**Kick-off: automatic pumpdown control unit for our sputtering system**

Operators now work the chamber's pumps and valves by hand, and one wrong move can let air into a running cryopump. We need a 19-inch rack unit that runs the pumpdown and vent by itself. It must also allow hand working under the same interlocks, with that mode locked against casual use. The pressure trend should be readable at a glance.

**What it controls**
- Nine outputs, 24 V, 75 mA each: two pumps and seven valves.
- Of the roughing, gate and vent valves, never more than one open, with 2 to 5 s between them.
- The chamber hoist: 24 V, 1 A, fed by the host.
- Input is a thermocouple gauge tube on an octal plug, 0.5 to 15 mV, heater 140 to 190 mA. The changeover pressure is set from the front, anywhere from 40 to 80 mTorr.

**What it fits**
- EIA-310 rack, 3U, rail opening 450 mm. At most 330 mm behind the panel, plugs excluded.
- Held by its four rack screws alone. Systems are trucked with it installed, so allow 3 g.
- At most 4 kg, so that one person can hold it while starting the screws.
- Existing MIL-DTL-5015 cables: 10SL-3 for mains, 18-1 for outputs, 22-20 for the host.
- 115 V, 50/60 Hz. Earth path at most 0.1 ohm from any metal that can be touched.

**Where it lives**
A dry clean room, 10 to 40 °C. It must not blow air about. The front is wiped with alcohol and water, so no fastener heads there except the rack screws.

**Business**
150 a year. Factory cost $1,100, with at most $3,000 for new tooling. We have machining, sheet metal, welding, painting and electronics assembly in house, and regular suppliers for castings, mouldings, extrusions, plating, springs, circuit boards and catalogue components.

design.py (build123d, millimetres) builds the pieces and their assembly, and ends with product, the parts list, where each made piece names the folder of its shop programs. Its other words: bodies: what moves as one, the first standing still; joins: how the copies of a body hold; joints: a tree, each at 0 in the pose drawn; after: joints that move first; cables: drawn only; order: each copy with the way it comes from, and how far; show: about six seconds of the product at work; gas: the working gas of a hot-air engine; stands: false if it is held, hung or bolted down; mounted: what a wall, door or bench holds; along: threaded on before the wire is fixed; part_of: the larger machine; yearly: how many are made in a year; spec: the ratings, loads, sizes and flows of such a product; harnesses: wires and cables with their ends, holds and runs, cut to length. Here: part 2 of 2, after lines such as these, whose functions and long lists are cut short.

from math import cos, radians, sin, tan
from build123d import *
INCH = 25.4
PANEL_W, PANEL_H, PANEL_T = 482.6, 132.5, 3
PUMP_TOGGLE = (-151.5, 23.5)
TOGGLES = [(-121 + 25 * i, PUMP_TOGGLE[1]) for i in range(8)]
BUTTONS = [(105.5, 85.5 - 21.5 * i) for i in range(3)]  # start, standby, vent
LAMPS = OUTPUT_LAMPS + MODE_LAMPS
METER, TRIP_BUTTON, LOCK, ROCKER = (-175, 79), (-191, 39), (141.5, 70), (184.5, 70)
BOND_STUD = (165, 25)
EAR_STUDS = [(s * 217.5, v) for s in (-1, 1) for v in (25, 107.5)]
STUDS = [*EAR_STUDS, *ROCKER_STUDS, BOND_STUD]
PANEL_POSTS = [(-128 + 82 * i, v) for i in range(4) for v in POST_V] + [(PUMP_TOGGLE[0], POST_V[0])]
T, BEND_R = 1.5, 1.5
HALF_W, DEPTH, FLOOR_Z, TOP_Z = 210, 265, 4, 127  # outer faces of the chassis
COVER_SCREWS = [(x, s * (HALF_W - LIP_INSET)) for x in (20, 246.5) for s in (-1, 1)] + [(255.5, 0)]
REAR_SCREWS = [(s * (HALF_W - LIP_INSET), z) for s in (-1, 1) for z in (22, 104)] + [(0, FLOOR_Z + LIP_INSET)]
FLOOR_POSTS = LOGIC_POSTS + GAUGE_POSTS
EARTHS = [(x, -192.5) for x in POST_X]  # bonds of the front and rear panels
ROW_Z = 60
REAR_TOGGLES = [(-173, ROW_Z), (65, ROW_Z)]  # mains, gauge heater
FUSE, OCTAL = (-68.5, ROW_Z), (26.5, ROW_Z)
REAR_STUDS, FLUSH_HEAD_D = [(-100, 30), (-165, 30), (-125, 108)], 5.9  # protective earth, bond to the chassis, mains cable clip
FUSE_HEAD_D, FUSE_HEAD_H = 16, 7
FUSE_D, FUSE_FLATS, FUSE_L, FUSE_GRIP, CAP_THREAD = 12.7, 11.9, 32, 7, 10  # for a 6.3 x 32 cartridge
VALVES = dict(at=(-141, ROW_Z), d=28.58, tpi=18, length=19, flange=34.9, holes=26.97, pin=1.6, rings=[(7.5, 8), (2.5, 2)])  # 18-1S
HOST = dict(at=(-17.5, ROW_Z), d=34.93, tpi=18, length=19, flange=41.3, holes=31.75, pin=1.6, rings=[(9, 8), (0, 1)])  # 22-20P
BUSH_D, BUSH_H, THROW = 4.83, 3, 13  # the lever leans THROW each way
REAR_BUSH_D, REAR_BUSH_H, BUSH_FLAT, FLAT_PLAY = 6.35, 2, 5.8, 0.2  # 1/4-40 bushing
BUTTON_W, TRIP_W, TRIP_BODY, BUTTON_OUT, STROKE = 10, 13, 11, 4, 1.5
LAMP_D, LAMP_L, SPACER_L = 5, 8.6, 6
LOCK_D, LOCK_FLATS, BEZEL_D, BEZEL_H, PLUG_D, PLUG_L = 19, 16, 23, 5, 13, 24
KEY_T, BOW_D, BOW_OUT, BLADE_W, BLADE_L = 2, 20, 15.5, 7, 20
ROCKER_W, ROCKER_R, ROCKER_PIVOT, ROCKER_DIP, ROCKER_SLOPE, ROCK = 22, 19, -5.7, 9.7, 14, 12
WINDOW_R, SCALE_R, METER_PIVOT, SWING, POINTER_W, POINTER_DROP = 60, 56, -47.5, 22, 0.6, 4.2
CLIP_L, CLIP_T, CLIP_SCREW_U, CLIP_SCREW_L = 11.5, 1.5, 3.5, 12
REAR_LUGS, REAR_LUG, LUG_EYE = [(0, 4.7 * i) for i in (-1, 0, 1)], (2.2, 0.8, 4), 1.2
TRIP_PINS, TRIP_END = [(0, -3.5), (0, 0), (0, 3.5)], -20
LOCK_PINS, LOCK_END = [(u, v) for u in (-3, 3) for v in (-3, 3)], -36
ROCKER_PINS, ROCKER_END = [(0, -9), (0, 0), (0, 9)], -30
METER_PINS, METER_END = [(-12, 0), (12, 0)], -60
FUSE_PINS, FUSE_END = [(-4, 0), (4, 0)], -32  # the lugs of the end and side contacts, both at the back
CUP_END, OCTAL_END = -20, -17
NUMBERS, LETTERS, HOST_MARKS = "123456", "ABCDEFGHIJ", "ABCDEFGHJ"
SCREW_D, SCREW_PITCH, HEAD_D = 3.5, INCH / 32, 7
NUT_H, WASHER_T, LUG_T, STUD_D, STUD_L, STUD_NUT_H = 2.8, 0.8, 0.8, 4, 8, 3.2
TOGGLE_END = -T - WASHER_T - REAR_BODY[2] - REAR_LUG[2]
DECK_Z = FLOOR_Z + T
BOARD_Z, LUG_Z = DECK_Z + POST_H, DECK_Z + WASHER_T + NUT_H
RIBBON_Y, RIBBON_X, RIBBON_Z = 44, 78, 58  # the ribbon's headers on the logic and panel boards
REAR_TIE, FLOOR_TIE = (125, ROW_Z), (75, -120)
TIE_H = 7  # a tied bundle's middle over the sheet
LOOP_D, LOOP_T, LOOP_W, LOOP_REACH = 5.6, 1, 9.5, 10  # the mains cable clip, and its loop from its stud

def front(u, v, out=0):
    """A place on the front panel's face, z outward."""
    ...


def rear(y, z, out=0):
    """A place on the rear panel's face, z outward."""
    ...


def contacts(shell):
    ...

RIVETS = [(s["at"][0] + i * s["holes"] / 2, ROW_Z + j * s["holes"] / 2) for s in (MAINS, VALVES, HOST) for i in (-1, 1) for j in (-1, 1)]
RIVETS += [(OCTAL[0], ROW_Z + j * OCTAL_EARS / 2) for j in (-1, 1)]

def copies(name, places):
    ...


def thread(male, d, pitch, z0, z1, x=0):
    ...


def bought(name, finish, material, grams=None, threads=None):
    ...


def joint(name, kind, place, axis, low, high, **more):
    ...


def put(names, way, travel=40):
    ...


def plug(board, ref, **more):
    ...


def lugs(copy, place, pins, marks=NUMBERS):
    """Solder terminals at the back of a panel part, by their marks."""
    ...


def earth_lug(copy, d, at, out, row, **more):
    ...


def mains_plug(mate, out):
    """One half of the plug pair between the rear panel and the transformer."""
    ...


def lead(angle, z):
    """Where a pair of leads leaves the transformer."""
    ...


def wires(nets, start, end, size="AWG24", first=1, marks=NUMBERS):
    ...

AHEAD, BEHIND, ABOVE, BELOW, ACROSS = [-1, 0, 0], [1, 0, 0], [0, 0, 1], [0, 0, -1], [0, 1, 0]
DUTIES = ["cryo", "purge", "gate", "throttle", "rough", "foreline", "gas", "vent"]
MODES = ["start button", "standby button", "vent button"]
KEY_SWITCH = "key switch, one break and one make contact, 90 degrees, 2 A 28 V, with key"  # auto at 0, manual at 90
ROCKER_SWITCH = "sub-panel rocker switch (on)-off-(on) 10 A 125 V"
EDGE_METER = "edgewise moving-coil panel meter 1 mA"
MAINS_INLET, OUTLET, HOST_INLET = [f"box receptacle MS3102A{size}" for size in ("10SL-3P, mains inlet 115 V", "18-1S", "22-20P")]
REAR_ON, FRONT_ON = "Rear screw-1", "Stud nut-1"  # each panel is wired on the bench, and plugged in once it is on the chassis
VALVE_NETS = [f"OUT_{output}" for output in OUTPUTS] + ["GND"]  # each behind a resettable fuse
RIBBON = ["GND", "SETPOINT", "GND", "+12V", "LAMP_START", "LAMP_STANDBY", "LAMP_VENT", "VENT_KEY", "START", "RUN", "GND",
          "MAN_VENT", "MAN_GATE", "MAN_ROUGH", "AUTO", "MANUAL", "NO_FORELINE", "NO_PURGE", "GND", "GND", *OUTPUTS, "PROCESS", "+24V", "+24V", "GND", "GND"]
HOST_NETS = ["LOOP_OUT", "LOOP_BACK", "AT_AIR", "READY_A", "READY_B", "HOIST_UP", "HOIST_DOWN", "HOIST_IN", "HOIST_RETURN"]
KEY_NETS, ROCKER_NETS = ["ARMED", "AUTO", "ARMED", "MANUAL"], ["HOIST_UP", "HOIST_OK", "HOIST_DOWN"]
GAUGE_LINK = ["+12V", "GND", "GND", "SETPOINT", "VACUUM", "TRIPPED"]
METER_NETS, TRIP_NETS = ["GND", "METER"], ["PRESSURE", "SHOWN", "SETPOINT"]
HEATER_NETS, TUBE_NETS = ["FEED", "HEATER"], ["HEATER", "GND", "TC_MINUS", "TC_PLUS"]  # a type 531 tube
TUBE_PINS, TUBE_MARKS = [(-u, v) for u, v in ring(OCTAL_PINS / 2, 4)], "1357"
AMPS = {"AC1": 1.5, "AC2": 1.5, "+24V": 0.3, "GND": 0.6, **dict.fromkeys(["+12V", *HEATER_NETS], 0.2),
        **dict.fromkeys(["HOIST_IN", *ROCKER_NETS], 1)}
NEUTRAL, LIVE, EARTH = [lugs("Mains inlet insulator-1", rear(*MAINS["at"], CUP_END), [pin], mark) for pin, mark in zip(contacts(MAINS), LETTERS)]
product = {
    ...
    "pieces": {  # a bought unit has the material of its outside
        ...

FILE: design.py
        "LED spacer": bought(f"nylon spacer T-1 3/4, {SPACER_L} mm long", "black plastic", "PA6"),
        "Key switch": bought(KEY_SWITCH, "nickel", "zinc", 30, thread(True, LOCK_D, INCH / 24, 0, -16)),
        "Key plug": bought(KEY_SWITCH, "nickel", "zinc"), "Key": bought(KEY_SWITCH, "#42302c paint", "brass"),
        "Key switch nut": bought("bushing nut 3/4-24", "nickel", "brass", threads=thread(False, LOCK_D, INCH / 24, 0, 3)),
        "Rocker switch": bought(ROCKER_SWITCH, "black plastic", "PA6", 25), "Rocker": bought(ROCKER_SWITCH, "#484a52 plastic", "PA6"),
        "Meter": bought(EDGE_METER, "black plastic", "PC", 50), "Meter window": bought(EDGE_METER, "clear", "PC"),
        "Meter scale": bought(EDGE_METER, "white plastic", "PC"), "Pointer": bought(EDGE_METER, "red paint", "aluminium"),
        "Meter clip": bought("spring clip for edgewise meters, tapped M3", "zinc steel", "steel",
                             threads=thread(False, 3, 0.5, -CLIP_L, CLIP_T - CLIP_L, CLIP_SCREW_U)),
        "Mains receptacle": bought(MAINS_INLET, "#55524a paint", "aluminium"), "Mains inlet insulator": bought(MAINS_INLET, "#3c4690 plastic", "PBT-GF30 V0"),
        "Output receptacle": bought(OUTLET, "#55524a paint", "aluminium"), "Output insulator": bought(OUTLET, "#3c4690 plastic", "PBT-GF30 V0"),
        "Host receptacle": bought(HOST_INLET, "#55555a paint", "aluminium"), "Host insulator": bought(HOST_INLET, "#3c4690 plastic", "PBT-GF30 V0"),
        "Gauge socket": bought("octal socket with solder lugs", "black plastic", "PA6 V0"),
        "Fuse holder": bought("panel fuse holder for 6.3 x 32 cartridges, 250 V", "black plastic", "bakelite",
                              threads=thread(True, FUSE_D, INCH / 24, 0, -10) + thread(False, CAP_THREAD, 1, FUSE_HEAD_H, FUSE_HEAD_H - 6)),
        "Fuse holder nut": bought("bushing nut 1/2-24", "nickel", "brass", threads=thread(False, FUSE_D, INCH / 24, 0, 2.5)),
        "Fuse cap": bought("screw cap of the fuse holder", "black plastic", "bakelite", threads=thread(True, CAP_THREAD, 1, 0, -5)),
        "Tie mount": bought("cable tie mount 19 x 19 on adhesive foam tape", "white plastic", "ABS"),
        "Fuse": bought("slow fuse 6.3 x 32, 0.5 A 250 V", "clear", "glass"),
    },
    "bodies": {
        "case": ["Chassis-1"], "pump": ["Pump lever-1"], "power": ["Rear lever-1"], "heater": ["Rear lever-2"],
        **{name: [lever] for name, lever in zip(DUTIES, copies("Toggle lever", TOGGLES))},
        **{name: [cap] for name, cap in zip(MODES, copies("Button cap", BUTTONS))},
        "trip button": ["Trip cap-1"], "key": ["Key plug-1"], "key out": ["Key-1"], "hoist": ["Rocker-1"], "pointer": ["Pointer-1"],
    },
    "joins": [  # each press join is a clinch: the aluminium flows into the fastener's undercut
        *[[name, "Rear panel-1" if name == "Clinch nut-5" else "Chassis-1", "press"] for name in copies("Clinch nut", COVER_SCREWS + REAR_SCREWS)],
        *[[name, "Front panel-1", "press"] for name in copies("Stud", STUDS) + copies("Panel standoff", PANEL_POSTS)],
        *[[name, "Panel board-1", "solder"] for name in ["Pump toggle-1", *copies("Toggle", TOGGLES), *copies("Button", BUTTONS), *copies("LED", LAMPS)]],
        *[[name, "Rear panel-1", "press"] for name in copies("Rear stud", REAR_STUDS)],
        ["Meter clip-1", "Meter-1", "clamp"], ["Meter clip-2", "Meter-1", "clamp"],
        ["Trip button-1", "Front panel-1", "snap"], ["Nameplate-1", "Chassis-1", "glue"],
        ["Tie mount-1", "Rear panel-1", "glue"], ["Tie mount-2", "Chassis-1", "glue"],
    ],
    "joints": [
        joint("pump", "hinge", front(*PUMP_TOGGLE), ACROSS, -2 * THROW, 0, holds_by=["Pump toggle-1", "Pump lever-1"]),
        *[joint(name, "hinge", front(*TOGGLES[i]), ACROSS, 0, 2 * THROW, holds_by=[f"Toggle-{i + 1}", f"Toggle lever-{i + 1}"]) for i, name in enumerate(DUTIES)],
        *[joint(name, "hinge", rear(*REAR_TOGGLES[i], REAR_BUSH_H - BUSH_H), ACROSS, 0, 2 * THROW, holds_by=[f"Rear toggle-{i + 1}", f"Rear lever-{i + 1}"])
          for i, name in enumerate(["power", "heater"])],
        *[joint(name, "slide", front(*place), BEHIND, 0, STROKE) for name, place in zip([*MODES, "trip button"], [*BUTTONS, TRIP_BUTTON])],
        joint("key", "hinge", front(*LOCK), BEHIND, 0, 90, holds_by=["Key switch-1", "Key plug-1"]),
        joint("key out", "slide", front(*LOCK), AHEAD, 0, BLADE_L + 5, on="key", loose=True),
        joint("hoist", "hinge", front(*ROCKER, ROCKER_PIVOT), ACROSS, -ROCK, ROCK, holds_by="hand"),  # it springs back to the middle
        joint("pointer", "hinge", front(METER[0], METER[1] - POINTER_DROP, METER_PIVOT), ABOVE, 0, 2 * SWING, holds_by="load"),
    ],
    "harnesses": [
        {"name": "Protective earth", "after": "Bond washer-2",
         "ends": {"inlet": EARTH, "stud": earth_lug("Rear stud-1", STUD_D, rear(*REAR_STUDS[0], -T - WASHER_T).position, [0, -1, 0], AHEAD)},
         "runs": [["inlet", 100, [230, -104, 52], [232, -120, 34], [250, -128, 30], "stud"]],
         "wires": [["PE", "inlet.C", "stud.1", "AWG18 green-yellow"]]},
        {"name": "Chassis bond", "after": "Bond washer-2",
         "ends": {"floor": earth_lug("Earth stud-2", SCREW_D, [*EARTHS[1], LUG_Z], ACROSS, ABOVE, after=REAR_ON),
                  "rear": earth_lug("Rear stud-2", STUD_D, rear(*REAR_STUDS[1], -T - WASHER_T).position, ACROSS, AHEAD)},
         "runs": [["floor", 80, [235, -150, 13], [248, -138, 22], "rear"]],
         "wires": [["PE", "floor.1", "rear.1", "AWG18 green-yellow"]]},
        {"name": "Panel bond", "after": "Bond washer-1",
         "ends": {"floor": earth_lug("Earth stud-1", SCREW_D, [*EARTHS[0], LUG_Z], ACROSS, ABOVE, after=FRONT_ON),
                  "panel": earth_lug("Stud-7", STUD_D, front(*BOND_STUD, -PANEL_T - WASHER_T).position, ACROSS, BEHIND)},
         "runs": [["floor", 120, [50, -150, 12], [25, -132, 20], [8, -138, 25], "panel"]],
         "wires": [["PE", "floor.1", "panel.1", "AWG18 green-yellow"]]},
        {"name": "Live link", "after": "Toggle nut-1",
         "ends": {"inlet": LIVE, "fuse": lugs("Fuse holder-1", rear(*FUSE, FUSE_END), FUSE_PINS[:1], ["end"])},
         "runs": [{"via": ["inlet", 55, [228, -95, 59], [220, -84, 60], "fuse"], "cover": "shrink"}],
         "wires": [["L", "inlet.B", "fuse.end", "AWG20 brown 600 V", 0.3]]},
        {"name": "Primary", "after": "Cable clip-1",
         "ends": {"inlet": NEUTRAL, "fuse": lugs("Fuse holder-1", rear(*FUSE, FUSE_END), FUSE_PINS[1:], ["side"]),
                  "switch": lugs("Rear toggle-1", rear(*REAR_TOGGLES[0], TOGGLE_END), REAR_LUGS[:2]), "plug": mains_plug("Transformer leads", BEHIND)},
         "holds": {"a": {"at": [250, -98, 96], "along": [0.5, -1, 0]}, "b": {"at": [243, -158, 95], "along": [-1, -1, 0]},
                   "clip": {"by": "Cable clip-1", "at": [DEPTH - LOOP_T - LOOP_D / 2, REAR_STUDS[2][0], REAR_STUDS[2][1] - LOOP_REACH], "along": ACROSS}},
         "runs": [{"via": ["fuse", 85, [220, -66, 72], [230, -78, 92], "a"], "cover": "shrink"},
                  {"via": ["inlet", 66, [234, -96, 68], [236, -84, 85], "a"], "cover": "shrink"},
                  {"via": ["a", 30, "clip", 41, "b"], "cover": "sleeve"},
                  {"via": ["b", 70, [226, -170, 80], [235, -173, 60], "switch"], "cover": "shrink"},
                  {"via": ["b", 56, "plug"], "cover": "sleeve"}],
         "wires": [["L fused", "fuse.side", "switch.1", "AWG20 brown 600 V", 0.3], ["L switched", "switch.2", "plug.1", "AWG20 brown 600 V", 0.3],
                   ["N", "inlet.A", "plug.2", "AWG20 blue 600 V", 0.3]]},
        {"name": "Transformer leads", "after": "Transformer nut-1", "ends": {"winding": lead(-110, 25), "plug": mains_plug("Primary", AHEAD)},
         "runs": [{"via": ["winding", 100, [140, -190, 45], [148, -183, 78], "plug"], "cover": "sleeve"}],
         "wires": [["L switched", "plug.1", "winding.1", "AWG20 brown 600 V", 0.3], ["N", "plug.2", "winding.2", "AWG20 blue 600 V", 0.3]]},
        {"name": "Secondary", "after": "Board screw-1", "ends": {"winding": lead(55, 25), "logic": plug("Logic", "J1")},
         "runs": [{"via": ["winding", 80, [189, -94, 38], [193, -80, 56], "logic"], "cover": "twisted"}],
         "wires": wires(["AC1", "AC2"], "winding", "logic", "AWG20")},
        {"name": "Outputs", "after": "Toggle nut-1",
         "ends": {"logic": plug("Logic", "J3", after=REAR_ON), "rear": lugs("Output insulator-1", rear(*VALVES["at"], CUP_END), contacts(VALVES), LETTERS)},
         "runs": [{"via": ["logic", 170, [203, -52, 66], [202, -95, 68], [210, -135, 62], "rear"], "cover": "ties"}],
         "wires": wires(VALVE_NETS, "logic", "rear", "AWG22", marks=LETTERS)},
        {"name": "Host", "after": "Toggle nut-1",
         "ends": {"logic": plug("Logic", "J4", after=REAR_ON), "rear": lugs("Host insulator-1", rear(*HOST["at"], CUP_END), contacts(HOST), HOST_MARKS)},
         "runs": [{"via": ["logic", 95, [194, 0, 58], [210, -16, 64], "rear"], "cover": "ties"}],
         "wires": wires(HOST_NETS, "logic", "rear", "AWG22", marks=HOST_MARKS)},
        {"name": "Gauge tube", "after": "Toggle nut-1",
         "ends": {"gauge": plug("Gauge", "J2", after=REAR_ON), "socket": lugs("Gauge socket-1", rear(*OCTAL, OCTAL_END), TUBE_PINS, TUBE_MARKS),
                  "switch": lugs("Rear toggle-2", rear(*REAR_TOGGLES[1], TOGGLE_END), REAR_LUGS[:2])},
         "holds": {"tie": {"tie": "Tie mount-1", "at": [DEPTH - TIE_H, *REAR_TIE], "along": ACROSS}, "fork": {"at": [228, 85, ROW_Z], "along": ACROSS}},
         "runs": [{"via": ["gauge", 90, [226, 162, 56], [252, 148, 60], "tie", 55, "fork"], "cover": "twisted"},
                  ["fork", 35, "switch"], ["fork", 85, [218, 45, 60], "socket"]],
         "wires": wires(HEATER_NETS, "gauge", "switch") + wires(TUBE_NETS, "gauge", "socket", first=3, marks=TUBE_MARKS)},
        {"name": "Gauge link", "after": "Board screw-1", "ends": {"logic": plug("Logic", "J5"), "gauge": plug("Gauge", "J1")},
         "runs": [["logic", 60, "gauge"]], "wires": wires(GAUGE_LINK, "logic", "gauge")},
        {"name": "Meter", "after": "Stud nut-5",
         "ends": {"gauge": plug("Gauge", "J3", after=FRONT_ON), "meter": lugs("Meter-1", front(*METER, METER_END), METER_PINS),
                  "button": lugs("Trip button-1", front(*TRIP_BUTTON, TRIP_END), TRIP_PINS)},
         "runs": [["gauge", 100, [90, 178, 62], [85, 175, 79], "meter"], ["gauge", 90, [62, 187, 54], [38, 191, 42], "button"]],
         "wires": wires(METER_NETS, "gauge", "meter") + wires(TRIP_NETS, "gauge", "button", first=3)},
        {"name": "Key and rocker", "after": "Stud nut-5",
         "ends": {"logic": plug("Logic", "J6", after=FRONT_ON), "key": lugs("Key switch-1", front(*LOCK, LOCK_END), LOCK_PINS),
                  "rocker": lugs("Rocker switch-1", front(*ROCKER, ROCKER_END), ROCKER_PINS)},
         "holds": {"tie": {"tie": "Tie mount-2", "at": [*FLOOR_TIE, DECK_Z + TIE_H], "along": ACROSS, "after": FRONT_ON},
                   "fork": {"at": [75, -158, 45], "along": ABOVE}},
         "runs": [{"via": ["logic", 105, [76, -72, 54], [75, -92, 35], "tie", 60, "fork"], "cover": "ties"},
                  ["fork", 70, "key"], ["fork", 80, "rocker"]],
         "wires": wires(KEY_NETS, "logic", "key", "AWG22") + wires(ROCKER_NETS, "logic", "rocker", "AWG22", first=5)},
        {"name": "Panel ribbon", "after": FRONT_ON,
         "ends": {"logic": plug("Logic", "J2", exit=AHEAD), "panel": plug("Panel", "J1", exit=ABOVE)},
         "runs": [["logic", 140, [56, RIBBON_Y, 50], [38, RIBBON_Y, 85], "panel"]],
         "cables": [{"kind": f"ribbon {len(RIBBON)}-way", "from": "logic", "to": "panel",
                     "cores": [[net, str(pin), str(pin), "grey", AMPS.get(net, 0.1)] for pin, net in enumerate(RIBBON, 1)]}]},
    ],
    "order": [
        put(["Chassis-1"], ABOVE),
        put([f"Clinch nut-{i}" for i in range(1, 5)], BELOW, 8), put([f"Clinch nut-{i}" for i in range(6, 10)], AHEAD, DEPTH + 10),
        {"put": ["Clinch nut-10"], "path": [[-10, 0, 0], [0, 0, 130]]},
        put(copies("Floor screw", FLOOR_POSTS) + copies("Earth stud", EARTHS) + ["Transformer screw-1"], BELOW, 50),
        put(copies("Standoff", FLOOR_POSTS) + copies("Earth washer", EARTHS), ABOVE), put(copies("Earth nut", EARTHS), ABOVE),
        put(["Transformer-1", "Tie mount-2"], ABOVE, 130), put(["Transformer washer-1"], ABOVE), put(["Transformer nut-1"], ABOVE),
        {"put": ["Gauge board-1"], "path": [[0, 0, 30], [0, -30, 0], [0, 0, 100]]}, put(["Logic board-1"], ABOVE, 130),
        put(copies("Board screw", FLOOR_POSTS), ABOVE),
        {"group": "rear", "steps": [
            put(["Rear panel-1"], BEHIND), put(["Clinch nut-5"], BELOW, 8), put(copies("Rear stud", REAR_STUDS), BEHIND), put(["Tie mount-1"], AHEAD),
            put(["Mains receptacle-1", "Mains inlet insulator-1"], AHEAD), put(["Output receptacle-1", "Output insulator-1"], AHEAD),
            put(["Host receptacle-1", "Host insulator-1"], AHEAD), put(["Gauge socket-1"], AHEAD), put(copies("Rivet", RIVETS), BEHIND),
            put(["Fuse holder-1"], BEHIND), put(["Fuse holder washer-1"], AHEAD), put(["Fuse holder nut-1"], AHEAD),
            put(["Fuse-1"], BEHIND), put(["Fuse cap-1"], BEHIND), put(copies("Toggle washer", REAR_TOGGLES), AHEAD),
            {"put": copies("Rear toggle", REAR_TOGGLES) + copies("Rear lever", REAR_TOGGLES), "path": [[-4, 0, 0], [-20, 0, -5]]},
            {"put": copies("Toggle nut", REAR_TOGGLES), "path": [[2.5, 0, 0], [16, 0, 4]]},
            put(["Bond washer-2", "Bond washer-3", "Cable clip-1"], AHEAD), put(["Bond nut-2", "Bond nut-3", "Cable clip nut-1"], AHEAD)]},
        put(["@rear"], BEHIND, 60), put(copies("Rear screw", REAR_SCREWS), BEHIND),
        {"group": "front", "steps": [
            put(["Panel board-1"], BEHIND), put(["Pump toggle-1", "Pump lever-1", *copies("Toggle", TOGGLES), *copies("Toggle lever", TOGGLES)], AHEAD),
            put(copies("Button", BUTTONS) + copies("Button cap", BUTTONS), AHEAD), put(copies("LED spacer", LAMPS), AHEAD), put(copies("LED", LAMPS), AHEAD),
            {"group": "panel", "steps": [put(["Front panel-1"], AHEAD), put(copies("Stud", STUDS) + copies("Panel standoff", PANEL_POSTS), BEHIND)]},
            # The panel goes over the soldered board along the levers, with the pump's thrown down like the others
            {"put": ["@panel"], "path": [[-6.5, 0, 0], [-20, 0, -5]]},
            put(copies("Panel screw", PANEL_POSTS), BEHIND),
            put(["Meter-1", "Meter scale-1", "Pointer-1", "Meter window-1"], AHEAD, 80),
            put(["Meter clip-1", "Meter clip-2"], ABOVE), put(["Clip screw-1", "Clip screw-2"], BEHIND, 60),
            put(["Trip button-1", "Trip cap-1"], AHEAD), put(["Key switch-1", "Key plug-1", "Key-1"], AHEAD),
            put(["Key switch washer-1"], BEHIND), put(["Key switch nut-1"], BEHIND),
            put(["Rocker switch-1", "Rocker-1"], BEHIND), put(["Stud washer-5", "Stud washer-6", "Bond washer-1"], BEHIND),
            put(["Stud nut-5", "Stud nut-6", "Bond nut-1"], BEHIND)]},
        put(["@front"], AHEAD, 80), put(copies("Stud washer", EAR_STUDS), BEHIND), put(copies("Stud nut", EAR_STUDS), BEHIND),
        {"put": copies("Lug nut", EARTHS), "path": [[0, 0, 20], [0, 6, 0], [0, 0, 110]]},
        put(["Cover-1"], ABOVE), put(copies("Cover screw", COVER_SCREWS), ABOVE), put(["Nameplate-1"], [0, -1, 0]),
    ],
    "show": [
        {"light": True, "seconds": 0.3}, {"move": {"cryo": 2 * THROW}, "seconds": 0.3},
        {"move": {"start button": STROKE}, "seconds": 0.3}, {"move": {"start button": 0}, "seconds": 0.3},
        {"move": {"pointer": 2 * SWING}, "seconds": 1.6}, {"move": {"key": 90}, "seconds": 0.8},
        {"move": {"gate": 2 * THROW, "throttle": 2 * THROW, "gas": 2 * THROW, "pointer": 1.5 * SWING}, "seconds": 0.6},
        {"move": {"gate": 0, "throttle": 0, "gas": 0}, "seconds": 0.5}, {"move": {"vent": 2 * THROW, "pointer": 0}, "seconds": 1},
        {"move": {"hoist": ROCK}, "seconds": 0.4}, {"move": {"hoist": 0}, "seconds": 0.2},
    ],
    "spec": {"volts": 115, "watts": 30, "ambient": 40, "celsius": [10, 40], "grams": 3400, "size": [None, PANEL_W, PANEL_H],
             "vacuum": [], "wetted": [],
             "mates": [["Front panel-1", "rack 19"], ["Mains receptacle-1", "MIL-DTL-5015 shell 10SL"], ["Output receptacle-1", "MIL-DTL-5015 shell 18"],
                       ["Host receptacle-1", "MIL-DTL-5015 shell 22"], ["Gauge socket-1", "octal plug"]]},
}
